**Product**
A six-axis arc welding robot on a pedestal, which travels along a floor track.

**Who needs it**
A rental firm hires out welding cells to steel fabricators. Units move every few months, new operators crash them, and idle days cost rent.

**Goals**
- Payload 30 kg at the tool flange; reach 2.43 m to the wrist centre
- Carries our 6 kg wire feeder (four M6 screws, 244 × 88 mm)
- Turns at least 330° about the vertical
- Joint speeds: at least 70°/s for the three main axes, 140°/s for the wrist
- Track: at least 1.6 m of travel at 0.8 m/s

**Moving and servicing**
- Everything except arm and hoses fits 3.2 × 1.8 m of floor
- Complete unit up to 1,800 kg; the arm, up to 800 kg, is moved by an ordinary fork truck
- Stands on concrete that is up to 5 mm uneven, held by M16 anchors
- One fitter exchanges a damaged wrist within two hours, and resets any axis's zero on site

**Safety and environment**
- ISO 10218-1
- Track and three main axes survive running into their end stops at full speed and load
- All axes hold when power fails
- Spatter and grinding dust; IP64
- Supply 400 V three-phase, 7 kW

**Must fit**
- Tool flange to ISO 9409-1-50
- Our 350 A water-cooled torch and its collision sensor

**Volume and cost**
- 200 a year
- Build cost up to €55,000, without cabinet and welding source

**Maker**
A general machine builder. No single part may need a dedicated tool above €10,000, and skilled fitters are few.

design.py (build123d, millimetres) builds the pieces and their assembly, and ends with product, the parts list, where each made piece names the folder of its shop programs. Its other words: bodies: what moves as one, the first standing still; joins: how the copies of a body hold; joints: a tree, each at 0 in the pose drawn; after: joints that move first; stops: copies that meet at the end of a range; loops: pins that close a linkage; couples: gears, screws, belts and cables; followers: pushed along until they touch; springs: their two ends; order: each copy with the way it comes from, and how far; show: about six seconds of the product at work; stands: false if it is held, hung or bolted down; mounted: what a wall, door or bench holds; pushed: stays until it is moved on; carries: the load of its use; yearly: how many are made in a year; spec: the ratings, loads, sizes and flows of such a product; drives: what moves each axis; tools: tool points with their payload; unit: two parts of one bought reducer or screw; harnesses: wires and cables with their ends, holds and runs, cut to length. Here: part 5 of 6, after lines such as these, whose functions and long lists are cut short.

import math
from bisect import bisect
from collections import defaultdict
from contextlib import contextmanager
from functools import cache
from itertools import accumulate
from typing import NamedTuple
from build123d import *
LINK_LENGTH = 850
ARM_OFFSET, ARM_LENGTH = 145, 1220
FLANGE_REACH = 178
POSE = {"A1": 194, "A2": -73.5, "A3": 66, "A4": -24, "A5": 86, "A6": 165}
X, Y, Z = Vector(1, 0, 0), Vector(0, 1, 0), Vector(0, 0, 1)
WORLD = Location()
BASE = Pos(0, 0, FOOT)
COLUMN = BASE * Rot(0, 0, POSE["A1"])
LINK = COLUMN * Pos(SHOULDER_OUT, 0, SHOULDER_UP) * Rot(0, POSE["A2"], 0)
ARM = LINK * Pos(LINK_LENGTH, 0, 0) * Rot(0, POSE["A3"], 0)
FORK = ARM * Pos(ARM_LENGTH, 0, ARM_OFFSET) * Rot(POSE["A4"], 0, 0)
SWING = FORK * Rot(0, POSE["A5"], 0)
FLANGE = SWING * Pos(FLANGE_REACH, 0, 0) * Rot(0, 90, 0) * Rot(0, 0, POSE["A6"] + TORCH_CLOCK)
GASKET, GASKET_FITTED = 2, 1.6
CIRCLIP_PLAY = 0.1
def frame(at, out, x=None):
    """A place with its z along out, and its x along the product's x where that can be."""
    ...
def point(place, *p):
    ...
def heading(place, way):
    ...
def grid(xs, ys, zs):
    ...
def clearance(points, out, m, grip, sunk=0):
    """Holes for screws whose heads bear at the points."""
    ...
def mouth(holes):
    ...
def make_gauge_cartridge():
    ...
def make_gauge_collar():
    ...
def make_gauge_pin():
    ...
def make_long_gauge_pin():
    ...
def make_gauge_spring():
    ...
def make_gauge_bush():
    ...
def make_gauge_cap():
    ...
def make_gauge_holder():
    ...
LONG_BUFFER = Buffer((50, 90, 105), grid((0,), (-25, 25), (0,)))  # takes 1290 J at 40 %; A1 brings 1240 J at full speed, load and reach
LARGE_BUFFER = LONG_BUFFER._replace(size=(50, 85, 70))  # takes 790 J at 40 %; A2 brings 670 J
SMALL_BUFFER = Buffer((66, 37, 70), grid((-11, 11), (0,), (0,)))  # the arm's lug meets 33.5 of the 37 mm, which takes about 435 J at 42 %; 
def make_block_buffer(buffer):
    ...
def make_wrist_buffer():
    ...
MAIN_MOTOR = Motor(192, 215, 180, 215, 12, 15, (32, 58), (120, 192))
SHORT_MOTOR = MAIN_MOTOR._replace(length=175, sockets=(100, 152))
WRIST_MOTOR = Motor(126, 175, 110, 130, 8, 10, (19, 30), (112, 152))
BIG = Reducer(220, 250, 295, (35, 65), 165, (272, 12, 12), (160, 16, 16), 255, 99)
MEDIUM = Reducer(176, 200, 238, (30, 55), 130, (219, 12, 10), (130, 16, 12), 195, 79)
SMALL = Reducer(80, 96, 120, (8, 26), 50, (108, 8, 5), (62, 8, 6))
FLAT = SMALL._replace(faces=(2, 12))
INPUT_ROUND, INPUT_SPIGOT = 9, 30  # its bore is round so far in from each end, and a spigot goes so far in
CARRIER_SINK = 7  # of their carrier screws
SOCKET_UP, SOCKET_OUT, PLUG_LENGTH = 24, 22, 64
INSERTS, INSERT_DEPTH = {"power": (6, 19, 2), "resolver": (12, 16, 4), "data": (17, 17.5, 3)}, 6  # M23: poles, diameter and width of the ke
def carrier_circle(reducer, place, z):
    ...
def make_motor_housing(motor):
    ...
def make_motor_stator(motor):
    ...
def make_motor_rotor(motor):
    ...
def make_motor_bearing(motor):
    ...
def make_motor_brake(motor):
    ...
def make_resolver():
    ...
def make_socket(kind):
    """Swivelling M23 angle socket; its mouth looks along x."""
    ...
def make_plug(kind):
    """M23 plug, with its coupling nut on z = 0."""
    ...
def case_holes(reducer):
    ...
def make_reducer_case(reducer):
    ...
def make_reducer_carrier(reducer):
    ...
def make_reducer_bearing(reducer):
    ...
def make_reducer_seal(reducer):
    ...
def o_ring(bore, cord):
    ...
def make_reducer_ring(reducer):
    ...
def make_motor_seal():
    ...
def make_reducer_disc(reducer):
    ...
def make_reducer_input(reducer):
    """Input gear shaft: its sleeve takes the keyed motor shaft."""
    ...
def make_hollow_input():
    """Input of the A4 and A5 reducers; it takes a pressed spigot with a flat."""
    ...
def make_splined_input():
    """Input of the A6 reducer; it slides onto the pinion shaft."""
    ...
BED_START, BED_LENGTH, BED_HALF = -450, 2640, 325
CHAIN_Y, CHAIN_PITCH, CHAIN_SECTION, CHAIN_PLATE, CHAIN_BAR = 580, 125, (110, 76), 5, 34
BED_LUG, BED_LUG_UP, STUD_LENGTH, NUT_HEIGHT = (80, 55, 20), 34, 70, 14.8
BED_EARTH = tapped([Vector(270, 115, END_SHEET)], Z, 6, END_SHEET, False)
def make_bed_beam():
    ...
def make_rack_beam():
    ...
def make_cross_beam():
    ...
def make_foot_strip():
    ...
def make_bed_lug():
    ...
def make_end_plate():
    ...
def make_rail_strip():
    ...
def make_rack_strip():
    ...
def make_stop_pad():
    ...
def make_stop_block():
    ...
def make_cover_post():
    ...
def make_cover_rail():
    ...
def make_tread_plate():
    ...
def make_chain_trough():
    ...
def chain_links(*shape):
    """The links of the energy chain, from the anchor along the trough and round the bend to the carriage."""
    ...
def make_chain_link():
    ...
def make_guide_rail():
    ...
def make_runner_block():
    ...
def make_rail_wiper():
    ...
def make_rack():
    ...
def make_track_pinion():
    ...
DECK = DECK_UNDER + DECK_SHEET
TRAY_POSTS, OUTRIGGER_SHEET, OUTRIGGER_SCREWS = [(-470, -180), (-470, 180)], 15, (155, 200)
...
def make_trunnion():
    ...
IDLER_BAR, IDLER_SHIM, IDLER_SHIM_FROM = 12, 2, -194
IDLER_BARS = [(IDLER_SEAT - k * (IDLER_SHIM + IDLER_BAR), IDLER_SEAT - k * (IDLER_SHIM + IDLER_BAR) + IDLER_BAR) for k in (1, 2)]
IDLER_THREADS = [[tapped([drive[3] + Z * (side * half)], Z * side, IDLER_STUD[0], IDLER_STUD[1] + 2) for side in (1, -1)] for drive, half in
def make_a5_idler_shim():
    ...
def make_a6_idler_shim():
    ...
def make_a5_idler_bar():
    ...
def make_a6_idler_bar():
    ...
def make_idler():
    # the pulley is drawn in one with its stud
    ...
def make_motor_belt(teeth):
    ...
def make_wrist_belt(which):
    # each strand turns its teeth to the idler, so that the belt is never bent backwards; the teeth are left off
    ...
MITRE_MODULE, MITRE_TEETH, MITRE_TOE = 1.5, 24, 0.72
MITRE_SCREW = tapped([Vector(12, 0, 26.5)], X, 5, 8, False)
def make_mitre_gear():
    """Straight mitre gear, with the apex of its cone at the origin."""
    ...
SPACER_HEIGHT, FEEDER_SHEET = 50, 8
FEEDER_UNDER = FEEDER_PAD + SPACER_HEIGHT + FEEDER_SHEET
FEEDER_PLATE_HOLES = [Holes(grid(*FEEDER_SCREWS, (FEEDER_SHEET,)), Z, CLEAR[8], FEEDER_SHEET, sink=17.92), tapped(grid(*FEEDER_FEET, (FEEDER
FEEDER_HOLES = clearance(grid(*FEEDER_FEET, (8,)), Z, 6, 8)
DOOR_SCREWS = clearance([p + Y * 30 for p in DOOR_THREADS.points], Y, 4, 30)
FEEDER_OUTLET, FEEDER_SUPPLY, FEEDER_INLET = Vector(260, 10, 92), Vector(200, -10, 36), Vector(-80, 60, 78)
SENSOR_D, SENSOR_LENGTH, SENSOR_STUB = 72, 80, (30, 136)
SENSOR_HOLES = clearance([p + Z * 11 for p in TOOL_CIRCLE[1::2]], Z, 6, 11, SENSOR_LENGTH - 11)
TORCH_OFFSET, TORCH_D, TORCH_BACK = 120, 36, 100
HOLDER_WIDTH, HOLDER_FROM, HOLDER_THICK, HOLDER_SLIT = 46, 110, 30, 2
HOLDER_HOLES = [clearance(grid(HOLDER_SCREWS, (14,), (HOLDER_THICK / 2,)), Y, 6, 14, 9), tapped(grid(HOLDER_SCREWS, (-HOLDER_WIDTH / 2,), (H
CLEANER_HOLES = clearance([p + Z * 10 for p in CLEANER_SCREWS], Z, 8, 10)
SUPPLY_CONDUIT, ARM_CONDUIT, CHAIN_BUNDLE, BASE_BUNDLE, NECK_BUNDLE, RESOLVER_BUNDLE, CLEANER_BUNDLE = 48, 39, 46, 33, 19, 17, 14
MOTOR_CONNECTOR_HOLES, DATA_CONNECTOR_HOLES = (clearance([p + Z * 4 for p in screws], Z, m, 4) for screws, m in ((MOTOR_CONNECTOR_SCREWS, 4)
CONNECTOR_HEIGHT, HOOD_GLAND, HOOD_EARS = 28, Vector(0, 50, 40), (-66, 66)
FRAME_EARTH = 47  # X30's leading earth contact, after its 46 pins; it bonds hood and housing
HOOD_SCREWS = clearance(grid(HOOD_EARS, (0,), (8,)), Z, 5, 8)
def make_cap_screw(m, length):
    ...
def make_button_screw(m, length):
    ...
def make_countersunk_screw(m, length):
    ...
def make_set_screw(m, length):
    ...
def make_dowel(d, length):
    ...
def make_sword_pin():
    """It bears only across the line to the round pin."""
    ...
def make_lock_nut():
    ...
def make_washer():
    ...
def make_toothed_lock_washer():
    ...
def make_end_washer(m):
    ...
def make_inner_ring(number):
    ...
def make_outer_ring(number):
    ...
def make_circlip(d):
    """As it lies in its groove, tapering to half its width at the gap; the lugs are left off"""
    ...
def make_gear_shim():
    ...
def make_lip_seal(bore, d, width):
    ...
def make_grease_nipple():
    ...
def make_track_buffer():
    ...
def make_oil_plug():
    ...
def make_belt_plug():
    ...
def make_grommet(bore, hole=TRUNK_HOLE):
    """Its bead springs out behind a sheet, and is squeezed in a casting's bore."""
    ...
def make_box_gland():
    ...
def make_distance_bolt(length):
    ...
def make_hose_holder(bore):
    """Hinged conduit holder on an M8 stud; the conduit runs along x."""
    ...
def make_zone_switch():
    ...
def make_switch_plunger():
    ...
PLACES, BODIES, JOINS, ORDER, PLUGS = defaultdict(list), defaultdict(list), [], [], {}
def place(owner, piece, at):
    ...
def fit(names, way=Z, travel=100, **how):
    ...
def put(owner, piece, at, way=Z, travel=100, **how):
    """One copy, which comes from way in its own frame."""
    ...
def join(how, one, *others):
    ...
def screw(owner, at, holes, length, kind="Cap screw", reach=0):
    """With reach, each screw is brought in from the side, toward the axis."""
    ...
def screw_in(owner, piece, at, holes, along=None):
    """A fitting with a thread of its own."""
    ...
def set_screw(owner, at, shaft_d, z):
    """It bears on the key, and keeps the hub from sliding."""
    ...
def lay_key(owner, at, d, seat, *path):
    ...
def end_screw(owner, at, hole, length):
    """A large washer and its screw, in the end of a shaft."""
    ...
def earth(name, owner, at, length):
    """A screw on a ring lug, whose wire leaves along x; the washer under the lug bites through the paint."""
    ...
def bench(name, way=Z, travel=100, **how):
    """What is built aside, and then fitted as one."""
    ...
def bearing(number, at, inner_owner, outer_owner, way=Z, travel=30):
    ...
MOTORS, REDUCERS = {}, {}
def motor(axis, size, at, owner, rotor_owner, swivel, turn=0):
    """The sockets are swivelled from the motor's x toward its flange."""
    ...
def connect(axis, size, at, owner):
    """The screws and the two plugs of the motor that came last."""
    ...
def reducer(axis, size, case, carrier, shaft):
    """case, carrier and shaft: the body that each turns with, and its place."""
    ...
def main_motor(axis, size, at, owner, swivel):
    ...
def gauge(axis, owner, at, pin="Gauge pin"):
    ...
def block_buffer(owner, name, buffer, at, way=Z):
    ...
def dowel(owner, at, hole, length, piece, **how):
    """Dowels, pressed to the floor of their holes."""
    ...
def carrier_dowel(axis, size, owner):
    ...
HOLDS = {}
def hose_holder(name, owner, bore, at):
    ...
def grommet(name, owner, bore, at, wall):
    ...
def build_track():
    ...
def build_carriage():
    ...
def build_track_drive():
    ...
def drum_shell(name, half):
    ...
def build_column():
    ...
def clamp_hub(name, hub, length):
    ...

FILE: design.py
def build_link_arm():
    reducer("A2", BIG, ("column", at := COLUMN * A2_AT), ("link arm", LINK * frame((0, A2_FACE, 0), Y)), ("A2 rotor", at))
    screw("column", at, case_holes(BIG), 50)
    carrier_dowel("A2", BIG, "link arm")
    put("link arm", "Link arm", LINK, -Y, 120)
    clamp_hub("Shoulder ring", HUBS[0], 60)
    earth("link earth", "link arm", LINK * frame(LINK_EARTH.points[0], -Y), 12)
    main_motor("A2", MAIN_MOTOR, COLUMN * A2_AT * Pos(0, 0, BIG.motor), "column", 0)
    for at in A3_BUFFERS:
        block_buffer("link arm", "Small buffer", SMALL_BUFFER, LINK * at)


def build_arm():
    with bench("arm housing", heading(ARM, Y)):
        housing = put("arm", "Arm housing", ARM)
        reducer("A3", MEDIUM, ("arm", at := ARM * A3_AT), ("link arm", LINK * frame((LINK_LENGTH, A3_FACE, 0), Y)), ("A3 rotor", at))
        screw("arm", at, case_holes(MEDIUM), 45)
        carrier_dowel("A3", MEDIUM, "link arm")
        for name, side in (("arm in", -1), ("arm out", 1)):
            grommet(name, "arm", ARM_CONDUIT, ARM * frame((ARM_WAY[0], side * 82, ARM_WAY[1]), Y * side), housing)
        gauge("A3", "arm", ARM * mouth(A3_GAUGE))
        for port in ARM_OIL:
            screw_in("arm", "Oil plug", ARM, port)
    clamp_hub("Elbow ring", HUBS[1], 55)
    main_motor("A3", SHORT_MOTOR, ARM * A3_AT * Pos(0, 0, MEDIUM.motor), "arm", 180)
    screw_in("arm", "Short distance bolt", ARM, ARM_CLAMP)
    hose_holder("arm clamp", "arm", ARM_CONDUIT, ARM * mouth(ARM_CLAMP) * Pos(0, 0, ARM_CLAMP_OUT) * Rot(0, 0, 16))


def index_hub(owner, at):
    put(owner, "Index hub", at, travel=120)
    screw(owner, at, INDEX_SCREWS, 70)


def pulley_on_shaft(owner, name, pulley, at, **how):
    """The set screw is started on the bench, and tightened on the key."""
    with bench(f"{name} {len(PLACES[name]) + 1}", **how):
        wheel = put(owner, name, at)
        set_screw(owner, at, 2 * pulley.bore[0][0], pulley.screw)
    return wheel

def build_fork():
    fore = ARM * FOREARM
    put("arm", "Wrist housing", fore)
    screw("arm", fore, WRIST_HOUSING_HOLES[0], 70)
    gauge("A4", "arm", fore * mouth(A4_GAUGE), "Long gauge pin")
    with bench("A4 reducer", heading(ARM, X), 160):
        reducer("A4", SMALL, ("arm", at := fore * A4_AT), ("fork", FORK * FORK_INPUT), ("A4 shaft", at))
        with bench("A4 stub", heading(ARM, -X)):
            stub = join("press", put("A4 shaft", "A4 stub", fore), REDUCERS["A4"][0])
            join("press", put("A4 shaft", "Needle bearing", fore * Pos(0, 0, NEEDLES_Z), -Z), stub)
    screw("arm", at, case_holes(SMALL), 30)
    with bench("fork", heading(ARM, X)):
        fork = put("fork", "Wrist fork", FORK)
        rings = bearing(6903, fore * Pos(0, 0, FORK_BEARING_Z), "A5 shaft", "fork", -Z)
        join("press", rings[1], fork)
        put("fork", "Circlip 30", FORK * frame(FORK_GROOVE.at, FORK_GROOVE.out), travel=30)
        for hole in A5_BUFFERS:
            screw_in("fork", "Wrist buffer", FORK, hole)
        gauge("A5", "fork", FORK * mouth(A5_GAUGE))
    index_hub("fork", FORK * FORK_INPUT)

    sideways = [heading(FORK, X) * 30, heading(FORK, -Y) * 170]
    join("press", put("A5 shaft", "A5 stub", fore, -Z, 200), rings[0])
    lay_key("A5 shaft", fore, MIDDLE_SHAFT.d, A5_STUB_KEY, sideways[1])
    wheel = pulley_on_shaft("A5 shaft", "A5 pulley", A5_PULLEY, at := fore * frame((0, 0, ARM_LENGTH + A5_DRIVE_X), -Z), path=sideways)
    rings = fit([place("A6 shaft", "Inner ring 6900", at), place("A5 shaft", "Outer ring 6900", at)], path=sideways)
    join("press", rings[1], wheel)
    with bench("A6 stub", heading(ARM, -X), 250):
        stub = join("press", put("A6 shaft", "A6 stub", fore), rings[0])
        join("glue", put("A6 shaft", "Spline sleeve", fore, -Z, 20), stub)
    lay_key("A6 shaft", fore, INNER_SHAFT.d, A6_STUB_KEY, sideways[1])
    pulley_on_shaft("A6 shaft", "A6 pulley", A6_PULLEY, fore * frame((0, 0, A6_HUB_END), -Z), path=[heading(FORK, X) * 35, sideways[1]])
    rings = fit([place("A6 shaft", "Inner ring 608", at := fore * Pos(0, 0, OUTBOARD_Z)), place("fork", "Outer ring 608", at)], path=[heading(FORK, X) * 12, sideways[1]])
    join("press", rings[0], stub)


def mitre_gear(owner, at):
    lay_key(owner, at, CROSS_SHAFT.d, PINION_KEY)
    put(owner, "Mitre gear", at, -Z)
    set_screw(owner, at, CROSS_SHAFT.d, MITRE_SCREW.points[0].Z)


def build_swing():
    with bench("swing housing", heading(SWING, X), 200):
        swing = put("swing", "Swing housing", SWING)
        tail = bearing(6900, SWING * frame((0, CROSS_BEARING, 0), Y), "A6 cross shaft", "swing", Z, 50)
        support = bearing(6005, SWING * frame((0, SUPPORT_BEARING, 0), Y), "fork", "swing")
        join("press", swing, support[1], tail[1])
        gauge("A6", "swing", SWING * mouth(A6_GAUGE))
        for port in SWING_OIL:
            screw_in("swing", "Oil plug", SWING, port)
    cross_at = SWING * frame((0, 0, 0), -Y)
    with bench("cross shaft", heading(FORK, -Y), 170):
        cross = join("glue", put("A6 cross shaft", "Cross shaft", cross_at), tail[0])
        put("A6 cross shaft", "Circlip 10", cross_at * Pos(0, 0, CROSS_SHAFT.circlip + CIRCLIP_PLAY), -Z, 80)
        put("A6 cross shaft", "Gear shim", cross_at * Pos(0, 0, MITRE_BACK), -Z, 80)
        mitre_gear("A6 cross shaft", cross_at)
    end_screw("A6 cross shaft", cross_at, CROSS_THREAD, 10)
    join("press", put("swing", "End cap", SWING * frame((0, CAP_TOP - END_CAP[2], 0), Y)), swing)
    put("fork", "Trunnion", FORK * TRUNNION_AT)
    screw("fork", FORK * TRUNNION_AT, TRUNNION_HOLES, 16)
    put("swing", "Swing seal", SWING * frame((0, SWING_SEAT + 0.6, 0), -Y))
    reducer("A5", FLAT, ("fork", at := FORK * A5_AT), ("swing", SWING * A5_AT), ("A5 input", at))
    screw("fork", at, case_holes(FLAT), 18)
    screw("swing", SWING * A5_AT, clearance(carrier_circle(FLAT, WORLD, CARRIER_SINK), -Z, 6, FLAT.length), 55)
    with bench("A5 input pulley", heading(FORK, -Y)):
        pulley = join("press", put("A5 input", "A5 input pulley", at := FORK * frame((0, A5_DRIVEN_Y, 0), Y)), REDUCERS["A5"][0])
        put("A5 input", "Spigot seal", at * Pos(0, 0, A5_INPUT_PULLEY.hub[2][1] + SPIGOT_GROOVE[1] + SPIGOT_GROOVE[2] / 2), travel=INPUT_SPIGOT)
        join("press", put("A5 input", "Cross shaft seal", at * Pos(0, 0, A5_INPUT_PULLEY.hub[-1][1] - CROSS_SEAL[2] - 1), travel=10), pulley)
    inner, outer = bearing(6900, at, "A6 cross shaft", "A5 input", -Z, 40)
    join("glue", inner, cross)
    join("press", outer, pulley)
    lay_key("A6 cross shaft", cross_at, CROSS_SHAFT.d, CROSS_SHAFT.keys[1])
    pulley_on_shaft("A6 cross shaft", "A6 pulley", A6_PULLEY, SWING * frame((0, A6_DRIVEN_Y, 0), -Y), way=heading(FORK, -Y))

    # The pinion is fixed by its own bearing, and its seal is driven home through the open neck; then the head slides onto the spline
    pinion_at = SWING * frame((0, 0, 0), X, -Y) * Rot(0, 0, 180 / MITRE_TEETH)
    with bench("pinion", heading(SWING, X), 130):
        shaft = put("A6 pinion", "Pinion shaft", pinion_at)
        inner, outer = bearing(6004, pinion_at * Pos(0, 0, PINION_BEARING), "A6 pinion", "swing", -Z, 60)
        join("press", inner, shaft)
        join("press", outer, swing)
        put("A6 pinion", "Circlip 20", pinion_at * Pos(0, 0, PINION_CIRCLIP + CIRCLIP_PLAY), -Z, 40)
        put("A6 pinion", "Gear shim", pinion_at * Pos(0, 0, MITRE_BACK), -Z, 30)
        mitre_gear("A6 pinion", pinion_at)
    put("swing", "Circlip 42", SWING * frame(PINION_GROOVE.at, X), travel=80)
    join("press", put("swing", "Pinion seal", pinion_at * Pos(0, 0, PINION_SEAL_AT), travel=80), swing)
    with bench("A6 head", heading(SWING, X), 70):
        carrier_at = FLANGE * FLANGE_CARRIER
        reducer("A6", SMALL, ("swing", SWING * A6_AT), ("flange", carrier_at), ("A6 pinion", pinion_at * Pos(0, 0, FLANGE_REACH - FLANGE_THICK - SMALL.length)))
        put("flange", "Tool flange", FLANGE)
        index_hub("flange", carrier_at)
    screw("swing", SWING * A6_AT, case_holes(SMALL), 30)


def build_belt_case():
    """The A5 belt lies innermost at both ends, and goes on first; the bearing bracket follows the belts."""
    out = heading(FORK, -Y)
    for axis, threads, screws, (top, under), length in zip(("A5", "A6"), IDLER_THREADS, IDLER_SCREWS, IDLER_BARS, (25, 40)):
        put("fork", f"{axis} idler shim", FORK * frame((0, under + IDLER_SHIM, 0), -Y))
        with bench(f"{axis} idlers", out):
            put("fork", f"{axis} idler bar", FORK)
            for hole in threads:
                screw_in("fork", "Idler", FORK, hole)
        seats = [FORK * frame((p.X, top, p.Z), -Y) for p in screws]
        fit([place("fork", "Washer", at) for at in seats], out)
        fit([place("fork", f"Cap screw M6x{length}", at * Pos(0, 0, 1.6)) for at in seats], out)
        put("fork", f"{axis} wrist belt", FORK, in_place="wound")
    put("fork", "Bearing bracket", at := FORK * BRACKET_AT, path=[heading(FORK, X) * 9, out * -110])
    screw("fork", at, BRACKET_SCREWS, 20)
    put("fork", "Gasket", FORK * frame((0, CASE_RIM, 0), -Y))
    put("fork", "Belt cover", at := FORK * Pos(0, CASE_RIM - GASKET_FITTED), -Y)
    screw("fork", at, BELT_COVER_HOLES, 16)
    put("fork", "Window gasket", FORK * frame((WINDOW_X, CHEEK_LOW - GASKET_FITTED, 0), Y))
    put("fork", "Cheek cover", FORK, Y)
    screw("fork", FORK, CHEEK_COVER_HOLES, 10, "Button screw")
    for p in CHEEK_WINDOWS.points:
        put("fork", "Cheek cap", at := FORK * frame(p, Y), travel=20)
        screw("fork", at, CHEEK_CAP_SCREWS, 6, "Button screw")


def build_wrist():
    """The wrist is built and run in as a unit, and goes on and comes off whole."""
    extension = put("arm", "Arm extension", fore := ARM * FOREARM, travel=420)
    screw("arm", fore, EXTENSION_HOLES[0], 35, reach=100)
    dowel("arm", fore, WRIST_PIN, 14, extension)
    with bench("wrist", heading(ARM, X)):
        build_fork()
        build_swing()
        build_belt_case()


def steadied_tube(axis, name, shaft, inside, pulley, z):
    """A tube gets the bush for the shaft inside and its rear pulley on the bench. A worn bush is pushed on through its tube."""
    owner, fore = f"{axis} shaft", ARM * FOREARM
    with bench(name.lower(), heading(ARM, -X), 1200):
        tube = put(owner, name, fore)
        join("press", put(owner, f"Steady bush {inside.d}", fore * Pos(0, 0, STEADY_Z[inside.d]), Z, 600), tube)
        lay_key(owner, fore, shaft.d, shaft.keys[0])
        wheel = put(owner, f"{axis} pulley", at := fore * Pos(0, 0, z), -Z)
        set_screw(owner, at, shaft.d, pulley.screw)
    return tube, wheel


def build_wrist_drive():
    fore, back = ARM * FOREARM, heading(ARM, -X)
    rings = bearing(6005, fore * Pos(0, 0, TUBE_BEARING), "A4 shaft", "arm", -Z, 110)
    join("press", rings[1], "Arm housing-1")
    put("arm", "Circlip 47", ARM * frame(TUBE_GROOVE.at, TUBE_GROOVE.out), travel=110)
    tube, wheel = steadied_tube("A4", "Outer shaft", OUTER_SHAFT, MIDDLE_SHAFT, A4_PULLEY, A4_PULLEY_Z)
    join("glue", tube, rings[0])  # each tube slides into its rear inner ring, with retaining compound
    rings = bearing(6903, fore * Pos(0, 0, MIDDLE_BEARING_Z), "A5 shaft", "A4 shaft", -Z, 80)
    join("press", rings[1], wheel)
    put("A4 shaft", "Circlip 30", fore * frame(Z * MIDDLE_BEARING_Z, -Z), travel=80)
    put("arm", "A4 motor belt", fore * Pos(0, 0, A4_PULLEY_Z + 7), -Z)
    tube, _ = steadied_tube("A5", "Middle shaft", MIDDLE_SHAFT, INNER_SHAFT, A5_PULLEY, A5_PULLEY_Z)
    join("glue", tube, rings[0])  # for service it is drawn out together with this bearing and the A4 pulley
    put("arm", "A5 motor belt", fore * Pos(0, 0, A5_PULLEY_Z + 7) * Rot(0, 0, 90), -Z)
    with bench("inner shaft", back, 1250):
        put("A6 shaft", "Inner shaft", fore)
        lay_key("A6 shaft", fore, INNER_SHAFT.d, INNER_SHAFT.keys[0])

    dowel("arm", ARM, MOTOR_PLATE_PINS, 14, "Arm housing-1")
    with bench("motor plate", back):
        put("arm", "Motor plate", at := ARM * MOTOR_PLATE_AT)
        for nut_plate, jack in zip(NUT_PLATES, JACK_SCREWS):
            put("arm", "Nut plate", at * nut_plate)
            screw("arm", at, jack, 40)
    screw("arm", ARM * MOTOR_PLATE_AT, MOTOR_PLATE_HOLES[0], 20)
    for axis, sockets, swivel, rotor, name, pulley in (("A6", 90, 180, "A6 shaft", "Coupling", None), ("A4", 180, 90, "A4 rotor", "A4 motor pulley", A4_MOTOR_PULLEY),
                                                       ("A5", -90, 0, "A5 rotor", "A5 motor pulley", A5_MOTOR_PULLEY)):
        rotor_at = ARM * frame((ARM_BACK - MOTOR_PLATE_SHEET, *WRIST_MOTORS[axis]), -X)
        at = rotor_at * Rot(0, 0, sockets)
        with bench(f"{axis} motor", back):
            motor(axis, WRIST_MOTOR, at, "arm", rotor, swivel, -sockets)
            if pulley:
                put(rotor, name, hub_at := rotor_at * Pos(0, 0, ARM_BACK - MOTOR_PLATE_SHEET - COUPLING_Z - pulley.hub[-1][1]), -Z)
                set_screw(rotor, hub_at, WRIST_MOTOR.shaft[0], pulley.screw)
            else:
                put(rotor, name, hub_at := fore * Pos(0, 0, COUPLING_Z))
                put(rotor, "Set screw M5x6", hub_at * frame((0, WRIST_MOTOR.shaft[0] / 2 + 6, COUPLING_SCREWS_AT[0]), Y), travel=15)
                set_screw(rotor, hub_at, INNER_SHAFT.d, COUPLING_SCREWS_AT[1])
        connect(axis, WRIST_MOTOR, at, "arm")
    for hole in BELT_PLUGS:
        screw_in("arm", "Belt plug", ARM, hole)
    screw_in("arm", "Oil plug", ARM, KEY_PORT)


def close_up():
    for name, hub in zip(("Shoulder", "Elbow"), HUBS):
        put("link arm", f"{name} gasket", rim := LINK * frame((hub.x, hub.rim, 0), -Y))
        with bench(f"{name.lower()} cover", heading(rim, Z)):
            cover = put("link arm", f"{name} cover", at := rim * Pos(0, 0, GASKET_FITTED))
            if name == "Shoulder":
                grommet("shoulder", "link arm", ARM_CONDUIT, at * Pos(0, 0, COVER_SHEET), cover)
            else:
                top = at * Pos(0, 0, DISH_DEPTH + COVER_SHEET)
                _, sleeve = fit([place("link arm", "Swivel base", top), place("arm", "Swivel sleeve", top)], heading(top, Z))
                put("link arm", "Swivel nut", at * frame(Z * DISH_DEPTH, -Z))
                grommet("elbow", "arm", ARM_CONDUIT, top * Pos(0, 0, SWIVEL_GRIP), sleeve)
        screw("link arm", at, cover_screws(hub), 12, "Button screw")
    put("carriage", "Junction gasket", rim := BASE * JUNCTION_AT * Pos(0, 0, JUNCTION_LENGTH))
    lid_at = rim * Pos(0, 0, GASKET_FITTED)
    motor_at, data_at = (lid_at * Pos(*at, JUNCTION_LID) for at in (MOTOR_CONNECTOR_AT, DATA_CONNECTOR_AT))
    with bench("connector panel", -X):
        put("carriage", "Junction lid", lid_at)
        motors, insert = fit([place("carriage", "Motor connector", motor_at), place("carriage", "Connector insert", motor_at * Pos(0, 0, -24))], -X)
        screw("carriage", motor_at, MOTOR_CONNECTOR_HOLES, 10, "Button screw")
        data = put("carriage", "Data connector", data_at)
        screw("carriage", data_at, DATA_CONNECTOR_HOLES, 8)
        earth("lid earth", "carriage", lid_at * mouth(LID_EARTH), 8)
    screw("carriage", lid_at, JUNCTION_LID_SCREWS, 12, "Button screw")
    hood = put("carriage", "Connector hood", hood_at := motor_at * Pos(0, 0, CONNECTOR_HEIGHT), travel=20)
    screw("carriage", hood_at, HOOD_SCREWS, 16)
    PLUGS["X30 inside"] = {"on": motors, "drawn": insert, "by": f"heavy-duty {FRAME_EARTH}", "at": point(motor_at, 0, 0, -24), "out": X}
    PLUGS["X31 inside"] = {"on": data, "by": "mould", "at": point(data_at, 0, 0, -14), "out": X, "fitted_in_place": True}
    PLUGS["X30"] = {"on": motors, "drawn": hood, "by": f"heavy-duty {FRAME_EARTH}", "at": point(hood_at, *HOOD_GLAND), "out": Y}
    PLUGS["X31"] = {"on": data, "drawn": put("carriage", "Data plug", data_at * Pos(0, 0, SOCKET_OUT), travel=20), "by": f"M23 {INSERTS['data'][0]}",
                    "at": point(data_at, 0, 0, SOCKET_OUT + PLUG_LENGTH), "out": -X}
    put("column", "Resolver gasket", rim := COLUMN * BOX_AT * Pos(0, 0, BOX_SIZE[2]))
    put("column", "Resolver lid", at := rim * Pos(0, 0, GASKET_FITTED))
    screw("column", at, BOX_LID_SCREWS, 12, "Button screw")
    drum_shell("Drum shell", 180)
    for half in (0, 180):
        put("carriage", "Band strap", at := BASE * Rot(0, 0, DRUM_SEAM + half), X, 30)
        for holes in STRAP_HOLES:
            screw("carriage", at, holes, 8)
    for k, pad_at in enumerate(FORK_PADS):
        at = COLUMN * pad_at
        with bench(f"lift pocket {k + 1}", heading(at, Z)):
            foot = put("column", "Lift plate", at)
            beam = join("weld", put("column", "Lift arm", at * Pos(0, 0, FORK_PLATE_SHEET)), foot)
            join("weld", put("column", "Lift pocket", at * frame((-LIFT_POCKET_LENGTH / 2, (LIFT_ARM[1] + LIFT_POCKET[1]) / 2, 200), X), Y), beam)
        screw("column", at, FORK_PLATE_HOLES, 30)


def equip():
    with bench("hose tray", -X, 400):
        feet = fit([place("carriage", "Outrigger", Pos(x, y, DECK)) for x, y in TRAY_POSTS])
        posts = [join("weld", put("carriage", "Tray post", Pos(x, y, DECK + OUTRIGGER_SHEET)), foot) for (x, y), foot in zip(TRAY_POSTS, feet)]
        floor = join("weld", put("carriage", "Tray floor", floor_at := Pos(0, 0, TRAY_LEVEL - TRAY_SHEET)), *posts)
        join("weld", put("carriage", "Tray rim", Pos(TRAY_CENTRE)), floor)
    for x, y in TRAY_POSTS:
        screw("carriage", Pos(x, y, DECK), OUTRIGGER_HOLES, 30)
    put("carriage", "Spacer", STAY_AT, X)
    screw("carriage", floor_at, STAY_SCREW, 65)
    for name, p, turn in zip(("tray", "tray end"), TRAY_HOLDER.points, (262, 17)):
        hose_holder(name, "carriage", SUPPLY_CONDUIT, floor_at * Pos(p) * Rot(0, 0, turn))
        put("carriage", "Thin nut", floor_at * frame((p.X, p.Y, 0), -Z), travel=15)
    for name, p in zip(("link low", "link high"), LINK_HOLDERS):
        hose_holder(name, "link arm", SUPPLY_CONDUIT, LINK * frame(p, -Y))
    fit([place("carriage", name, CLEANER_AT) for name in ("Cleaner frame", "Cleaner reamer", "Cleaner valve", "Cleaner clamp", "Cleaner sprayer", "Cleaner bottle", "Catch bowl")], -Y, 200)
    screw("carriage", CLEANER_AT, CLEANER_HOLES, 20)
    PLUGS["cleaner"] = {"on": "Cleaner valve-1", "by": "fitting", "at": point(CLEANER_AT, -8, -36, 90), "out": -X}
    fit([place("arm", "Spacer", ARM * Pos(p)) for p in grid(*FEEDER_SCREWS, (FEEDER_PAD,))], heading(ARM, Z))
    put("arm", "Feeder plate", at := ARM * Pos(0, 0, FEEDER_PAD + SPACER_HEIGHT))
    screw("arm", at, FEEDER_PLATE_HOLES[0], 70, "Countersunk screw")
    fit([place("arm", name, at := ARM * Pos(0, 0, FEEDER_UNDER)) for name in ("Feeder drive", "Feeder door")], heading(ARM, Z))
    screw("arm", at, FEEDER_HOLES, 16, "Button screw")
    screw("arm", at, DOOR_SCREWS, 40)
    join("press", put("arm", "Wire guide", at, -X, 30), "Feeder drive-1")  # the feeder's own push-in coupling
    for name, p in (("feeder supply", FEEDER_SUPPLY), ("feeder outlet", FEEDER_OUTLET)):
        PLUGS[name] = {"on": "Feeder drive-1", "by": "fitting", "at": point(at, *p), "out": heading(at, X)}
    join("press", put("flange", "Dowel 6x14", FLANGE * Pos(TOOL_CIRCLE[0] - Z * 7)), "Tool flange-1")
    sensor = put("flange", "Collision sensor", FLANGE)
    screw("flange", FLANGE, SENSOR_HOLES, 18)
    with bench("torch", heading(FLANGE, Z), 200):
        holder = put("flange", "Torch holder", at := FLANGE * Pos(0, 0, HOLDER_FROM))
        torch = put("flange", "Torch body", torch_at := FLANGE * Pos(TORCH_OFFSET, 0), -Z)
        put("flange", "Torch neck", torch_at, travel=40)
    screw("flange", at, HOLDER_HOLES[0], 35)
    join("clamp", holder, sensor, torch)
    PLUGS["torch"] = {"on": torch, "by": "fitting", "at": point(FLANGE, TORCH_OFFSET, 0, TORCH_BACK), "out": heading(FLANGE, -Z)}
    PLUGS["collision sensor"] = {"on": sensor, "by": "lead", "at": point(FLANGE, SENSOR_D / 2, 0, 66), "out": heading(FLANGE, X)}
    PLUGS["torch control"] = {"on": torch, "by": "mould", "at": point(FLANGE, TORCH_OFFSET - 21, 0, TORCH_BACK + 5), "out": heading(FLANGE, -X)}


build_track()
build_carriage()
build_column()
build_track_drive()
build_link_arm()
build_arm()
build_wrist_drive()
build_wrist()
close_up()
equip()


# ---------------------------------------------------------------- wiring
# The control cabinet stands apart and is left out; its stop button drops the drives' contactors and the brake supply.
# 400 V three-phase: a cabinet drive with overload cut-out for each motor, through X30 (A1 and A2 11 A, A3 8 A, A4 to A6 2.5 A; the track's 8 A goes direct).
# 24 V brakes, 1 A each: the cabinet's brake output, on two cores of each motor cable.
# 24 V 0.5 A and RS-422: through X31 to the resolver board, which reads A1 to A6; the track's resolver goes direct to its drive.
# 24 V zone switch: the cabinet's safety input. Welding current (350 A), gas, water, collision sensor and feeder control: the welding source, through the supply hose.
# 24 V 0.5 A and 6 bar air: the cabinet's outputs, to the cleaner's valves.
# X30's contacts carry 16 A; the drives hold each motor to its rated current, with peaks of 25 A for under a second. Rows of earths and empty places part the phases from the brakes.
# Earth: bed, base, junction lid and link arm have a screw and a wire each; carriage, column and arm are earthed by their motors' cables, on bare flanges.

DATA_NETS = ["+24V", "GND", "TX_P", "TX_N", "RX_P", "RX_N"]
SIGNAL_COLOURS = ("white", "brown", "green", "yellow", "grey", "pink")
MOTOR_CORES = {"U": "black", "V": "brown", "W": "grey", "PE": "green-yellow", "BRAKE+": "red", "BRAKE-": "blue"}
POWER_PINS = (1, 2, 6, 3, 4, 5)  # of those cores in the M23 servo insert 1, 2, earth, 4, 5, 6, whose third place is the leading earth contact
RESOLVER_PINS = {"R1": 10, "R2": 7, "S2": 1, "S4": 2, "S1": 11, "S3": 12}  # excitation, sine and cosine in the twelve-pole M23 signal insert
MOTOR_CABLES = {"A1": (2.5, 11), "A2": (2.5, 11), "A3": (1.5, 8), "A4": (0.75, 2.5), "A5": (0.75, 2.5), "A6": (0.75, 2.5), "track": (1.5, 8)}  # mm2 and amps


def resolver_nets(axis):
    bank = 2 - axis % 2
    return [f"EXC{bank}_P", f"EXC{bank}_N", f"SIN{axis}", "VMID", f"COS{axis}", "VMID"]


def motor_cable(axis, start, end, start_pins, end_pins=POWER_PINS):
    mm2, amps = MOTOR_CABLES[axis]
    cores = [[net if net == "PE" else f"{axis}_{net}", str(start_pins[k]), str(end_pins[k]), colour, amps if net in "UVW" else int(net != "PE")] for k, (net, colour) in enumerate(MOTOR_CORES.items())]
    return {"kind": f"6x{mm2} screened robot cable 600 V", "from": start, "to": end, "cores": cores}

def signal_cable(nets, start, end, first_pin=1, end_pins=None):
    pins = range(1, 7) if end_pins is None else list(end_pins.values())
    cores = [[net, str(first_pin + k), str(pins[k]), colour, 0.5 if nets is DATA_NETS and k < 2 else 0.05] for k, (net, colour) in enumerate(zip(nets, SIGNAL_COLOURS))]
    return {"kind": "6x0.14 screened robot cable", "from": start, "to": end, "cores": cores}


def led(place, *points):
    return [point(place, *p) for p in points]


def round_a1(*spots):
    """Points by heading, radius and height over the robot's foot."""
    return [point(BASE * Rot(0, 0, angle), r, 0, z) for angle, r, z in spots]


def breakout(place, at, along):
    return {"at": point(place, *at), "along": heading(place, along).normalized()}


def covered(cover, *via):
    return {"via": list(via), "cover": cover}


def harness(name, runs, cables, **words):
    named = {stop for run in runs for stop in (run["via"] if isinstance(run, dict) else run) if isinstance(stop, str)}
    return {"name": name, "ends": {k: v for k, v in PLUGS.items() if k in named}, "holds": {k: v for k, v in HOLDS.items() if k in named}, "runs": runs, "cables": cables, **words}


X30_PINS = {axis: (1 + 3 * k, 2 + 3 * k, 3 + 3 * k, 19 + k, 35 + 2 * k, 36 + 2 * k) for k, axis in enumerate(POSE)}
PLUGS |= {f"J{k}": {"board": "Resolver board-1", "ref": f"J{k}", "keyed": "axis sleeve", "fitted_in_place": True} for k in range(1, 8)}
PLUGS["cabinet"] = {"by": "open", "at": Vector(BED_START + BED_LENGTH, CHAIN_Y, 44), "out": -X}
PLUGS["earth bar"] = {"by": "open", "at": Vector(BED_START + BED_LENGTH + 130, BED_EARTH.points[0].X, 4), "out": -X}
for kind in ("power", "resolver"):
    PLUGS[f"A2 {kind}"]["fitted_in_place"] = True  # these cables are threaded through the column first
    for axis in list(POSE)[1:]:
        PLUGS[f"{axis} {kind}"]["after"] = PLUGS[f"{axis} {kind}"]["drawn"]
HOLDS |= {"trunk branch": breakout(COLUMN, (-10, -232, 555), X), "box branch": breakout(COLUMN, (-268, -165, 566), -Y), "motor branch": breakout(ARM, (-115, 238, 66), (-0.75, -0.05, -0.65))}
MEDIA = ("gas", "cooling water", "return water")
SUPPLY_LINES = {"70 mm2 torsion robot cable for the welding current": 16, **{f"PU hose 8x6 for {medium}": 8 for medium in MEDIA}, "12x0.75 robot cable for the feeder": 10}
CLEANER_LINES = {"4x0.5 robot cable for the cleaner": 5.5, "PU hose 8x6 for air": 8}
EARTH_WIRE, EARTH_PINS = "4 mm2 green-yellow flex 600 V", {"base earth": 25, "link earth": 26, "lid earth": FRAME_EARTH}
TORCH_LINES = {"water-cooled 16 mm2 torsion robot cable for the welding current": 8.5, **{f"PU hose 10x7 black, for {medium}": 10 for medium in MEDIA},
               "wire liner hose 10x5": 10, "4x0.25 robot cable for the collision sensor": 5}

HARNESSES = [
    harness("Robot cable set", [
        covered("ties", "X30 inside", 251, "junction"),
        ["X31 inside", 235, "junction"],
        ["X30 inside", 190, *led(BASE * JUNCTION_AT, (80, 25, 80)), "base earth"],
        ["X30 inside", 160, *led(BASE * JUNCTION_AT, (45, 35, 135)), "lid earth"],
        covered("spiral", "junction", 1550, *round_a1((90, 280, 110), (60, 218, 100), (20, 204, 90), (-20, 204, 85), (-80, 214, 100), (-108, 226, 205), (-80, 230, 310), (-30, 230, 325), (10, 232, 325)), "loop"),
        covered("spiral", "loop", 240, "table"),
        ["table", 300, *led(COLUMN, (-140, -185, 670)), "A1 power"],
        covered("ties", "table", 203, *led(COLUMN, (-105, -195, 582)), "trunk branch"),
        covered("ties", "trunk branch", 310, *led(COLUMN, (-130, -255, 560), (-230, -235, 566)), "box branch"),
        ["box branch", 45, "box"],
        ["box branch", 400, *led(COLUMN, (-240, -215, 650), (-150, -160, 790)), "A1 resolver"],
        *[["box", length, f"J{k}"] for k, length in enumerate((120, 120, 140, 140, 155, 150, 98), 1)],
        ["trunk branch", 145, "column"],
        ["column", 325, *led(COLUMN, (215, -265, 600), (185, -225, 680)), "neck in"],
        ["neck in", 345, "neck out"],
        *[["neck out", length, *led(COLUMN, (160, 285, 770), (160, y, 880)), f"A2 {kind}"] for kind, y, length in (("power", 250, 395), ("resolver", 290, 355))],
        covered("conduit 29", "column", 800, *led(COLUMN, (270, -320, 560), (350, -460, 680), (350, -430, 795)), "shoulder"),
        ["shoulder", 165, *led(LINK, (-8, -215, 0)), "link earth"],
        covered("spiral", "shoulder", 1042, *led(LINK, (95, -205, 0), (425, -168, 0), (680, -182, 0), (805, -252, 0)), "elbow"),
        covered("conduit 29", "elbow", 700, *led(ARM, (36, -452, 12), (150, -480, 49), (245, -340, 80)), "arm in"),
        ["arm in", 165, "arm out"],
        covered("conduit 29", "arm out", 164, "arm clamp"),
        covered("conduit 29", "arm clamp", 300, *led(ARM, (70, 198, 134), (-30, 226, 125)), "motor branch"),
        ["motor branch", 280, *led(ARM, (-215, 215, -10)), "A3 power"],
        ["motor branch", 220, *led(ARM, (-175, 230, -30)), "A3 resolver"],
        ["motor branch", 235, *led(ARM, (-165, 160, -10)), "A4 power"],
        ["motor branch", 245, *led(ARM, (-195, 150, 10)), "A4 resolver"],
        ["motor branch", 285, *led(ARM, (-270, 285, 25)), "A5 power"],
        ["motor branch", 305, *led(ARM, (-300, 295, 25)), "A5 resolver"],
        ["motor branch", 445, *led(ARM, (-230, 235, 25), (-300, 228, 150)), "A6 power"],
        ["motor branch", 495, *led(ARM, (-240, 255, 35), (-345, 225, 170)), "A6 resolver"],
    ], [*[motor_cable(axis, "X30 inside", f"{axis} power", pins) for axis, pins in X30_PINS.items()], signal_cable(DATA_NETS, "X31 inside", "J7"),
        *[signal_cable(resolver_nets(k), f"J{k}", f"A{k} resolver", 1, RESOLVER_PINS) for k in range(1, 7)]],
        wires=[["PE", f"X30 inside.{pin}", f"{stud}.1", EARTH_WIRE] for stud, pin in EARTH_PINS.items()], after=HOLDS["box"]["by"]),
    harness("Track supply", [
        covered("sleeve", "cabinet", 918, "chain anchor"),
        {"via": ["chain anchor", CHAIN_PITCH * len(chain_links()) + 8, "mast"], "chain": True},
        ["mast", 380, Vector(160, 600, 450), "track power"],
        ["mast", 380, Vector(130, 630, 450), "track resolver"],
        covered("conduit 36", "mast", 850, Vector(190, 560, 680), Vector(110, 490, 890), "panel"),
        covered("sleeve", "panel", 310, Vector(-320, 455, 1000), "X30"),
        ["panel", 430, Vector(-400, 430, 925), Vector(-465, 365, 920), "X31"],
        ["panel", 480, Vector(-260, 470, 1060), Vector(-325, 410, 1210), "zone switch"],
        covered("sleeve", "mast", 580, Vector(170, 520, 510), Vector(160, 330, 480), Vector(60, 255, 465), "deck side"),
        covered("sleeve", "deck side", 400, Vector(-210, 255, 475), Vector(-262, 190, 485), "deck end"),
        covered("sleeve", "deck end", 950, Vector(-265, -200, 500), Vector(-230, -400, 620), Vector(-170, -600, 800), "cleaner"),
        covered("conduit 36", "mast", 1700, *led(WORLD, (140, 530, 550), (130, 410, 560), (-50, 370, 550), (-330, 385, 520), (-500, 425, 590), (-570, 420, 790)), "tray"),
        covered("conduit 36", "tray", 680, *led(WORLD, (-610, -170, 860), (-450, -365, 860)), "tray end"),
        covered("conduit 36", "tray end", 2100, *led(WORLD, (-195, -330, 865), (-210, -235, 870), (-310, -130, 875), (-480, -50, 900), (-570, 200, 1100), (-470, 330, 1500)), "link low"),
        covered("conduit 36", "link low", 293, "link high"),
        covered("conduit 36", "link high", 1350, *led(ARM, (-125, -335, 0), (20, -380, 210), (240, -290, 290), (310, -80, 335)), "feeder supply"),
    ], [*[motor_cable(axis, "cabinet", "X30", pins, pins) for axis, pins in X30_PINS.items()], motor_cable("track", "cabinet", "track power", range(25, 31)), signal_cable(DATA_NETS, "cabinet", "X31", 64),
        signal_cable([f"track_{net}" for net in RESOLVER_PINS], "cabinet", "track resolver", 49, RESOLVER_PINS), signal_cable([f"ZONE{k}_{pole}" for k in (1, 2) for pole in ("COM", "NC", "NO")], "cabinet", "zone switch", 55),
        *[{"kind": kind, "d": d, "from": "cabinet", "to": "feeder supply"} for kind, d in SUPPLY_LINES.items()],
        *[{"kind": kind, "d": d, "from": "cabinet", "to": "cleaner"} for kind, d in CLEANER_LINES.items()]],
        wires=[["PE", f"cabinet.{k}", f"X30.{pin}", EARTH_WIRE] for k, pin in enumerate(EARTH_PINS.values(), 61)]),
    harness("Bed earth", [["bed earth", 190, "earth bar"]], [], wires=[["PE", "bed earth.1", "earth bar.1", "10 mm2 green-yellow flex 600 V"]]),
    harness("Torch hose", [
        covered("spiral", "feeder outlet", 1865, *led(ARM, (430, 60, 372), (523, 170, 255), (630, 270, 120), (790, 350, -30), (1018, 370, -140), (1227, 290, -160), (1344, 130, -100)), "torch"),
    ], [{"kind": kind, "d": d, "from": "feeder outlet", "to": "torch"} for kind, d in TORCH_LINES.items()]),
    harness("Sensor lead", [["collision sensor", 78, "torch control"]], [{"kind": "2x0.14 cable", "d": 3, "from": "collision sensor", "to": "torch control", "amps": 0.1}]),
]


def copies(piece, shape):
    return [at * shape for at in PLACES[piece]]


if __name__ == "__main__":
    assembly = Compound(children=[
        *copies("Foot strip", make_foot_strip()),  # Foot strip
        *copies("Bed beam", make_bed_beam()),  # Bed beam
        *copies("Rack beam", make_rack_beam()),  # Rack beam
        *copies("Cross beam", make_cross_beam()),  # Cross beam
        *copies("End plate", make_end_plate()),  # End plate
        *copies("Rack strip", make_rack_strip()),  # Rack strip
        *copies("Stop pad", make_stop_pad()),  # Stop pad
        *copies("Bed lug", make_bed_lug()),  # Bed lug
        *copies("Rail strip", make_rail_strip()),  # Rail strip
        *copies("Cover post", make_cover_post()),  # Cover post
        *copies("Cover rail", make_cover_rail()),  # Cover rail
        *copies("Levelling screw M16x70", make_set_screw(16, STUD_LENGTH)),  # Levelling screw M16x70
        *copies("Lock nut", make_lock_nut()),  # Lock nut
        *copies("Guide rail", make_guide_rail()),  # Guide rail
        *copies("Cap screw M8x25", make_cap_screw(8, 25)),  # Cap screw M8x25
        *copies("Rail wiper", make_rail_wiper()),  # Rail wiper
        *copies("Runner block", make_runner_block()),  # Runner block
        *copies("Stop block", make_stop_block()),  # Stop block
        *copies("Cap screw M12x120", make_cap_screw(12, 120)),  # Cap screw M12x120
        *copies("Track buffer", make_track_buffer()),  # Track buffer
        *copies("Rack", make_rack()),  # Rack
        *copies("Cap screw M8x40", make_cap_screw(8, 40)),  # Cap screw M8x40
        *copies("Gauge holder", make_gauge_holder()),  # Gauge holder
        *copies("Gauge cartridge", make_gauge_cartridge()),  # Gauge cartridge
        *copies("Gauge spring", make_gauge_spring()),  # Gauge spring
        *copies("Gauge pin", make_gauge_pin()),  # Gauge pin
        *copies("Gauge collar", make_gauge_collar()),  # Gauge collar
        *copies("Gauge bush", make_gauge_bush()),  # Gauge bush
        *copies("Gauge cap", make_gauge_cap()),  # Gauge cap
        *copies("Cap screw M6x55", make_cap_screw(6, 55)),  # Cap screw M6x55
        *copies("Toothed lock washer", make_toothed_lock_washer()),  # Toothed lock washer
        *copies("Earth screw M6x10", make_cap_screw(6, 10)),  # Earth screw M6x10
        *copies("Chain trough", make_chain_trough()),  # Chain trough
        *copies("Button screw M8x16", make_button_screw(8, 16)),  # Button screw M8x16
        *copies("Tread plate", make_tread_plate()),  # Tread plate
        *copies("Button screw M5x10", make_button_screw(5, 10)),  # Button screw M5x10
        *copies("Carriage beam", make_carriage_beam()),  # Carriage beam
        *copies("Cap screw M8x80", make_cap_screw(8, 80)),  # Cap screw M8x80
        *copies("Drive beam", make_drive_beam()),  # Drive beam
        *copies("Carriage deck", make_carriage_deck()),  # Carriage deck
        *copies("Pedestal wall", make_pedestal_wall()),  # Pedestal wall
        *copies("Pedestal top", make_pedestal_top()),  # Pedestal top
        *copies("Cleaner bracket", make_cleaner_bracket()),  # Cleaner bracket
        *copies("Countersunk screw M12x40", make_countersunk_screw(12, 40)),  # Countersunk screw M12x40
        *copies("Deck scraper", make_deck_scraper()),  # Deck scraper
        *copies("Button screw M6x10", make_button_screw(6, 10)),  # Button screw M6x10
        *copies("Hose holder 14", make_hose_holder(14)),  # Hose holder 14
        *copies("Dowel 16x36", make_dowel(16, 36)),  # Dowel 16x36
        *copies("Sword pin", make_sword_pin()),  # Sword pin
        *copies("Column", make_column()),  # Column
        *copies("Oil plug", make_oil_plug()),  # Oil plug
        *copies("A1 reducer input", make_reducer_input(BIG)),  # A1 reducer input
        *copies("A1 reducer carrier", make_reducer_carrier(BIG)),  # A1 reducer carrier
        *copies("A1 reducer case", make_reducer_case(BIG)),  # A1 reducer case
        *copies("A1 reducer seal", make_reducer_seal(BIG)),  # A1 reducer seal
        *copies("A1 reducer bearing", make_reducer_bearing(BIG)),  # A1 reducer bearing
        *copies("A1 reducer disc", make_reducer_disc(BIG)),  # A1 reducer disc
        *copies("A1 reducer ring", make_reducer_ring(BIG)),  # A1 reducer ring
        *copies("Stop dog", make_stop_dog()),  # Stop dog
        *copies("Cap screw M12x70", make_cap_screw(12, 70)),  # Cap screw M12x70
        *copies("Cap screw M12x50", make_cap_screw(12, 50)),  # Cap screw M12x50
        *copies("Cam ring", make_cam_ring()),  # Cam ring
        *copies("Cap screw M8x30", make_cap_screw(8, 30)),  # Cap screw M8x30
        *copies("Zone cam", make_zone_cam()),  # Zone cam
        *copies("Countersunk screw M3x20", make_countersunk_screw(3, 20)),  # Countersunk screw M3x20
        *copies("Base frame", make_base_frame()),  # Base frame
        *copies("Dowel 8x20", make_dowel(8, 20)),  # Dowel 8x20
        *copies("Long buffer", make_block_buffer(LONG_BUFFER)),  # Long buffer
        *copies("Large buffer", make_block_buffer(LARGE_BUFFER)),  # Large buffer
        *copies("Cap screw M6x16", make_cap_screw(6, 16)),  # Cap screw M6x16
        *copies("Drag ring", make_drag_ring()),  # Drag ring
        *copies("Drag tooth", make_drag_tooth()),  # Drag tooth
        *copies("Cap screw M16x50", make_cap_screw(16, 50)),  # Cap screw M16x50
        *copies("Cap screw M20x40", make_cap_screw(20, 40)),  # Cap screw M20x40
        *copies("Distance bolt", make_distance_bolt(LOOP_DROP)),  # Distance bolt
        *copies("Short distance bolt", make_distance_bolt(ARM_CLAMP_OUT)),  # Short distance bolt
        *copies("Hose holder 33", make_hose_holder(33)),  # Hose holder 33
        *copies("Rear drum shell", make_rear_drum_shell()),  # Rear drum shell
        *copies("Drum band", make_drum_band()),  # Drum band
        *copies("Band strap", make_band_strap()),  # Band strap
        *copies("Cap screw M4x8", make_cap_screw(4, 8)),  # Cap screw M4x8
        *copies("Button screw M6x16", make_button_screw(6, 16)),  # Button screw M6x16
        *copies("Junction box", make_junction_box()),  # Junction box
        *copies("Junction back", make_junction_back()),  # Junction back
        *copies("Grommet 33", make_grommet(33)),  # Grommet 33
        *copies("Switch post", make_switch_post()),  # Switch post
        *copies("Cap screw M6x20", make_cap_screw(6, 20)),  # Cap screw M6x20
        *copies("Cap screw M8x20", make_cap_screw(8, 20)),  # Cap screw M8x20
        *copies("Earth screw M6x8", make_cap_screw(6, 8)),  # Earth screw M6x8
        *copies("Hose holder 48", make_hose_holder(48)),  # Hose holder 48
        *copies("Zone switch", make_zone_switch()),  # Zone switch
        *copies("Switch plunger", make_switch_plunger()),  # Switch plunger
        *copies("Cap screw M6x60", make_cap_screw(6, 60)),  # Cap screw M6x60
        *copies("Motor seal", make_motor_seal()),  # Motor seal
        *copies("Main motor housing", make_motor_housing(MAIN_MOTOR)),  # Main motor housing
        *copies("Main motor rotor", make_motor_rotor(MAIN_MOTOR)),  # Main motor rotor
        *copies("Main motor stator", make_motor_stator(MAIN_MOTOR)),  # Main motor stator
        *copies("Main motor brake", make_motor_brake(MAIN_MOTOR)),  # Main motor brake
        *copies("Main motor resolver", make_resolver()),  # Main motor resolver
        *copies("Main motor bearing", make_motor_bearing(MAIN_MOTOR)),  # Main motor bearing
        *copies("Main motor socket", make_socket("power")),  # Main motor socket
        *copies("Main motor signal socket", make_socket("resolver")),  # Main motor signal socket
        *copies("Cap screw M12x30", make_cap_screw(12, 30)),  # Cap screw M12x30
        *copies("Round plug", make_plug("power")),  # Round plug
        *copies("Signal plug", make_plug("resolver")),  # Signal plug
        *copies("Hose holder 39", make_hose_holder(39)),  # Hose holder 39
        *copies("Resolver box", make_resolver_box()),  # Resolver box
        *copies("Cap screw M5x16", make_cap_screw(5, 16)),  # Cap screw M5x16
        *copies("Resolver board", make_resolver_board()),  # Resolver board
        *copies("Cap screw M3x8", make_cap_screw(3, 8)),  # Cap screw M3x8
        *copies("Box gland", make_box_gland()),  # Box gland
        *copies("Grommet 19", make_grommet(NECK_BUNDLE, NECK_HOLES[0].d)),  # Grommet 19
        *copies("Drive spacer", make_drive_spacer()),  # Drive spacer
        *copies("Drive plate", make_drive_plate()),  # Drive plate
        *copies("Chain mast", make_chain_mast()),  # Chain mast
        *copies("Mast arm", make_mast_arm()),  # Mast arm
        *copies("Gearbox input", make_gearbox_input()),  # Gearbox input
        *copies("Gearbox output", make_gearbox_output()),  # Gearbox output
        *copies("Gearbox case", make_gearbox_case()),  # Gearbox case
        *copies("Track pinion", make_track_pinion()),  # Track pinion
        *copies("End washer 10", make_end_washer(10)),  # End washer 10
        *copies("Button screw M10x20", make_button_screw(10, 20)),  # Button screw M10x20
        *copies("Short motor housing", make_motor_housing(SHORT_MOTOR)),  # Short motor housing
        *copies("Short motor rotor", make_motor_rotor(SHORT_MOTOR)),  # Short motor rotor
        *copies("Short motor stator", make_motor_stator(SHORT_MOTOR)),  # Short motor stator
        *copies("Short motor brake", make_motor_brake(SHORT_MOTOR)),  # Short motor brake
        *copies("Short motor resolver", make_resolver()),  # Short motor resolver
        *copies("Short motor bearing", make_motor_bearing(SHORT_MOTOR)),  # Short motor bearing
        *copies("Short motor socket", make_socket("power")),  # Short motor socket
        *copies("Short motor signal socket", make_socket("resolver")),  # Short motor signal socket
        *copies("Grease nipple", make_grease_nipple()),  # Grease nipple
        *copies("Rack wiper", make_rack_wiper()),  # Rack wiper
        *copies("Cap screw M4x16", make_cap_screw(4, 16)),  # Cap screw M4x16
        *copies("Cap screw M12x45", make_cap_screw(12, 45)),  # Cap screw M12x45
        *copies("Chain link", make_chain_link()),  # Chain link
        *copies("Button screw M6x20", make_button_screw(6, 20)),  # Button screw M6x20
        *copies("Button screw M6x12", make_button_screw(6, 12)),  # Button screw M6x12
        *copies("Hose holder 46", make_hose_holder(46)),  # Hose holder 46
        *copies("A2 reducer input", make_reducer_input(BIG)),  # A2 reducer input
        *copies("A2 reducer carrier", make_reducer_carrier(BIG)),  # A2 reducer carrier
        *copies("A2 reducer case", make_reducer_case(BIG)),  # A2 reducer case
        *copies("A2 reducer seal", make_reducer_seal(BIG)),  # A2 reducer seal
        *copies("A2 reducer bearing", make_reducer_bearing(BIG)),  # A2 reducer bearing
        *copies("A2 reducer disc", make_reducer_disc(BIG)),  # A2 reducer disc
        *copies("A2 reducer ring", make_reducer_ring(BIG)),  # A2 reducer ring
        *copies("Link arm", make_link_arm()),  # Link arm
        *copies("Shoulder ring", make_shoulder_ring()),  # Shoulder ring
        *copies("Cap screw M16x60", make_cap_screw(16, 60)),  # Cap screw M16x60
        *copies("Earth screw M6x12", make_cap_screw(6, 12)),  # Earth screw M6x12
        *copies("Small buffer", make_block_buffer(SMALL_BUFFER)),  # Small buffer
        *copies("Arm housing", make_arm_housing()),  # Arm housing
        *copies("A3 reducer input", make_reducer_input(MEDIUM)),  # A3 reducer input
        *copies("A3 reducer carrier", make_reducer_carrier(MEDIUM)),  # A3 reducer carrier
        *copies("A3 reducer case", make_reducer_case(MEDIUM)),  # A3 reducer case
        *copies("A3 reducer seal", make_reducer_seal(MEDIUM)),  # A3 reducer seal
        *copies("A3 reducer bearing", make_reducer_bearing(MEDIUM)),  # A3 reducer bearing
        *copies("A3 reducer disc", make_reducer_disc(MEDIUM)),  # A3 reducer disc
        *copies("A3 reducer ring", make_reducer_ring(MEDIUM)),  # A3 reducer ring
        *copies("Cap screw M10x45", make_cap_screw(10, 45)),  # Cap screw M10x45
        *copies("Grommet 39", make_grommet(39)),  # Grommet 39
        *copies("Elbow ring", make_elbow_ring()),  # Elbow ring
        *copies("Cap screw M12x55", make_cap_screw(12, 55)),  # Cap screw M12x55
        *copies("Arm extension", make_arm_extension()),  # Arm extension
        *copies("Wrist housing", make_wrist_housing()),  # Wrist housing
        *copies("Cap screw M8x70", make_cap_screw(8, 70)),  # Cap screw M8x70
        *copies("Long gauge pin", make_long_gauge_pin()),  # Long gauge pin
        *copies("A4 reducer input", make_hollow_input()),  # A4 reducer input
        *copies("A4 reducer carrier", make_reducer_carrier(SMALL)),  # A4 reducer carrier
        *copies("A4 reducer case", make_reducer_case(SMALL)),  # A4 reducer case
        *copies("A4 reducer seal", make_reducer_seal(SMALL)),  # A4 reducer seal
        *copies("A4 reducer bearing", make_reducer_bearing(SMALL)),  # A4 reducer bearing
        *copies("A4 reducer disc", make_reducer_disc(SMALL)),  # A4 reducer disc
        *copies("A4 stub", make_a4_stub()),  # A4 stub
        *copies("Needle bearing", make_needle_bearing()),  # Needle bearing
        *copies("Cap screw M5x30", make_cap_screw(5, 30)),  # Cap screw M5x30
        *copies("Wrist fork", make_wrist_fork()),  # Wrist fork
        *copies("Inner ring 6903", make_inner_ring(6903)),  # Inner ring 6903
        *copies("Outer ring 6903", make_outer_ring(6903)),  # Outer ring 6903
        *copies("Wrist buffer", make_wrist_buffer()),  # Wrist buffer
        *copies("Index hub", make_index_hub()),  # Index hub
        *copies("Cap screw M6x70", make_cap_screw(6, 70)),  # Cap screw M6x70
        *copies("Cap screw M8x35", make_cap_screw(8, 35)),  # Cap screw M8x35
        *copies("A5 stub", make_a5_stub()),  # A5 stub
        *copies("A6 stub", make_a6_stub()),  # A6 stub
        *copies("Spline sleeve", make_spline_sleeve()),  # Spline sleeve
        *copies("Inner ring 608", make_inner_ring(608)),  # Inner ring 608
        *copies("Outer ring 608", make_outer_ring(608)),  # Outer ring 608
        *copies("Swing housing", make_swing_housing()),  # Swing housing
        *copies("Inner ring 6900", make_inner_ring(6900)),  # Inner ring 6900
        *copies("Outer ring 6900", make_outer_ring(6900)),  # Outer ring 6900
        *copies("Inner ring 6005", make_inner_ring(6005)),  # Inner ring 6005
        *copies("Outer ring 6005", make_outer_ring(6005)),  # Outer ring 6005
        *copies("Cross shaft", make_cross_shaft()),  # Cross shaft
        *copies("Circlip 10", make_circlip(10)),  # Circlip 10
        *copies("Gear shim", make_gear_shim()),  # Gear shim
        *copies("Key 3x3x16", make_key(16)),  # Key 3x3x16
        *copies("Mitre gear", make_mitre_gear()),  # Mitre gear
        *copies("Set screw M5x6", make_set_screw(5, 6)),  # Set screw M5x6
        *copies("End washer 4", make_end_washer(4)),  # End washer 4
        *copies("Button screw M4x10", make_button_screw(4, 10)),  # Button screw M4x10
        *copies("End cap", make_lip_seal(*END_CAP)),  # End cap
        *copies("Trunnion", make_trunnion()),  # Trunnion
        *copies("Swing seal", o_ring(*SWING_RING)),  # Swing seal
        *copies("A5 reducer input", make_hollow_input()),  # A5 reducer input
        *copies("A5 reducer carrier", make_reducer_carrier(FLAT)),  # A5 reducer carrier
        *copies("A5 reducer case", make_reducer_case(FLAT)),  # A5 reducer case
        *copies("A5 reducer seal", make_reducer_seal(FLAT)),  # A5 reducer seal
        *copies("A5 reducer bearing", make_reducer_bearing(FLAT)),  # A5 reducer bearing
        *copies("A5 reducer disc", make_reducer_disc(FLAT)),  # A5 reducer disc
        *copies("Cap screw M5x18", make_cap_screw(5, 18)),  # Cap screw M5x18
        *copies("A5 input pulley", make_a5_input_pulley()),  # A5 input pulley
        *copies("Spigot seal", o_ring(*SPIGOT_RING)),  # Spigot seal
        *copies("Cross shaft seal", make_lip_seal(*CROSS_SEAL)),  # Cross shaft seal
        *copies("A6 reducer input", make_splined_input()),  # A6 reducer input
        *copies("A6 reducer carrier", make_reducer_carrier(SMALL)),  # A6 reducer carrier
        *copies("A6 reducer case", make_reducer_case(SMALL)),  # A6 reducer case
        *copies("A6 reducer seal", make_reducer_seal(SMALL)),  # A6 reducer seal
        *copies("A6 reducer bearing", make_reducer_bearing(SMALL)),  # A6 reducer bearing
        *copies("A6 reducer disc", make_reducer_disc(SMALL)),  # A6 reducer disc
        *copies("Tool flange", make_tool_flange()),  # Tool flange
        *copies("Pinion shaft", make_pinion_shaft()),  # Pinion shaft
        *copies("Pinion seal", make_lip_seal(*PINION_SEAL)),  # Pinion seal
        *copies("Inner ring 6004", make_inner_ring(6004)),  # Inner ring 6004
        *copies("Outer ring 6004", make_outer_ring(6004)),  # Outer ring 6004
        *copies("Circlip 20", make_circlip(20)),  # Circlip 20
        *copies("Circlip 30", make_circlip(30)),  # Circlip 30
        *copies("Circlip 42", make_circlip(42)),  # Circlip 42
        *copies("Circlip 47", make_circlip(47)),  # Circlip 47
        *copies("Outer shaft", make_outer_shaft()),  # Outer shaft
        *copies("Steady bush 17", make_steady_bush(17)),  # Steady bush 17
        *copies("Key 3x3x12", make_key(12)),  # Key 3x3x12
        *copies("A4 pulley", make_a4_pulley()),  # A4 pulley
        *copies("A4 motor belt", make_motor_belt(A4_PULLEY.teeth)),  # A4 motor belt
        *copies("Middle shaft", make_middle_shaft()),  # Middle shaft
        *copies("Steady bush 10", make_steady_bush(10)),  # Steady bush 10
        *copies("A5 pulley", make_a5_pulley()),  # A5 pulley
        *copies("A5 motor belt", make_motor_belt(A5_PULLEY.teeth)),  # A5 motor belt
        *copies("Inner shaft", make_inner_shaft()),  # Inner shaft
        *copies("Key 3x3x20", make_key(20)),  # Key 3x3x20
        *copies("A6 pulley", make_a6_pulley()),  # A6 pulley
        *copies("A5 idler bar", make_a5_idler_bar()),  # A5 idler bar
        *copies("Idler", make_idler()),  # Idler
        *copies("Washer", make_washer()),  # Washer
        *copies("A6 idler bar", make_a6_idler_bar()),  # A6 idler bar
        *copies("A5 idler shim", make_a5_idler_shim()),  # A5 idler shim
        *copies("A6 idler shim", make_a6_idler_shim()),  # A6 idler shim
        *copies("Cap screw M6x25", make_cap_screw(6, 25)),  # Cap screw M6x25
        *copies("Cap screw M6x40", make_cap_screw(6, 40)),  # Cap screw M6x40
        *copies("A6 wrist belt", make_wrist_belt(1)),  # A6 wrist belt
        *copies("A5 wrist belt", make_wrist_belt(0)),  # A5 wrist belt
        *copies("Bearing bracket", make_bearing_bracket()),  # Bearing bracket
        *copies("Cap screw M5x20", make_cap_screw(5, 20)),  # Cap screw M5x20
        *copies("Gasket", make_gasket()),  # Gasket
        *copies("Belt cover", make_belt_cover()),  # Belt cover
        *copies("Window gasket", make_window_gasket()),  # Window gasket
        *copies("Cheek cover", make_cheek_cover()),  # Cheek cover
        *copies("Cheek cap", make_cheek_cap()),  # Cheek cap
        *copies("Button screw M4x6", make_button_screw(4, 6)),  # Button screw M4x6
        *copies("Dowel 6x14", make_dowel(6, 14)),  # Dowel 6x14
        *copies("Motor plate", make_motor_plate()),  # Motor plate
        *copies("Nut plate", make_nut_plate()),  # Nut plate
        *copies("Cap screw M4x40", make_cap_screw(4, 40)),  # Cap screw M4x40
        *copies("Wrist motor housing", make_motor_housing(WRIST_MOTOR)),  # Wrist motor housing
        *copies("Wrist motor rotor", make_motor_rotor(WRIST_MOTOR)),  # Wrist motor rotor
        *copies("Wrist motor stator", make_motor_stator(WRIST_MOTOR)),  # Wrist motor stator
        *copies("Wrist motor brake", make_motor_brake(WRIST_MOTOR)),  # Wrist motor brake
        *copies("Wrist motor resolver", make_resolver()),  # Wrist motor resolver
        *copies("Wrist motor bearing", make_motor_bearing(WRIST_MOTOR)),  # Wrist motor bearing
        *copies("Wrist motor socket", make_socket("power")),  # Wrist motor socket
        *copies("Wrist motor signal socket", make_socket("resolver")),  # Wrist motor signal socket
        *copies("Coupling", make_coupling()),  # Coupling
        *copies("Cap screw M8x22", make_cap_screw(8, 22)),  # Cap screw M8x22
        *copies("A4 motor pulley", make_a4_motor_pulley()),  # A4 motor pulley
        *copies("A5 motor pulley", make_a5_motor_pulley()),  # A5 motor pulley
        *copies("Belt plug", make_belt_plug()),  # Belt plug
        *copies("Shoulder gasket", make_shoulder_gasket()),  # Shoulder gasket
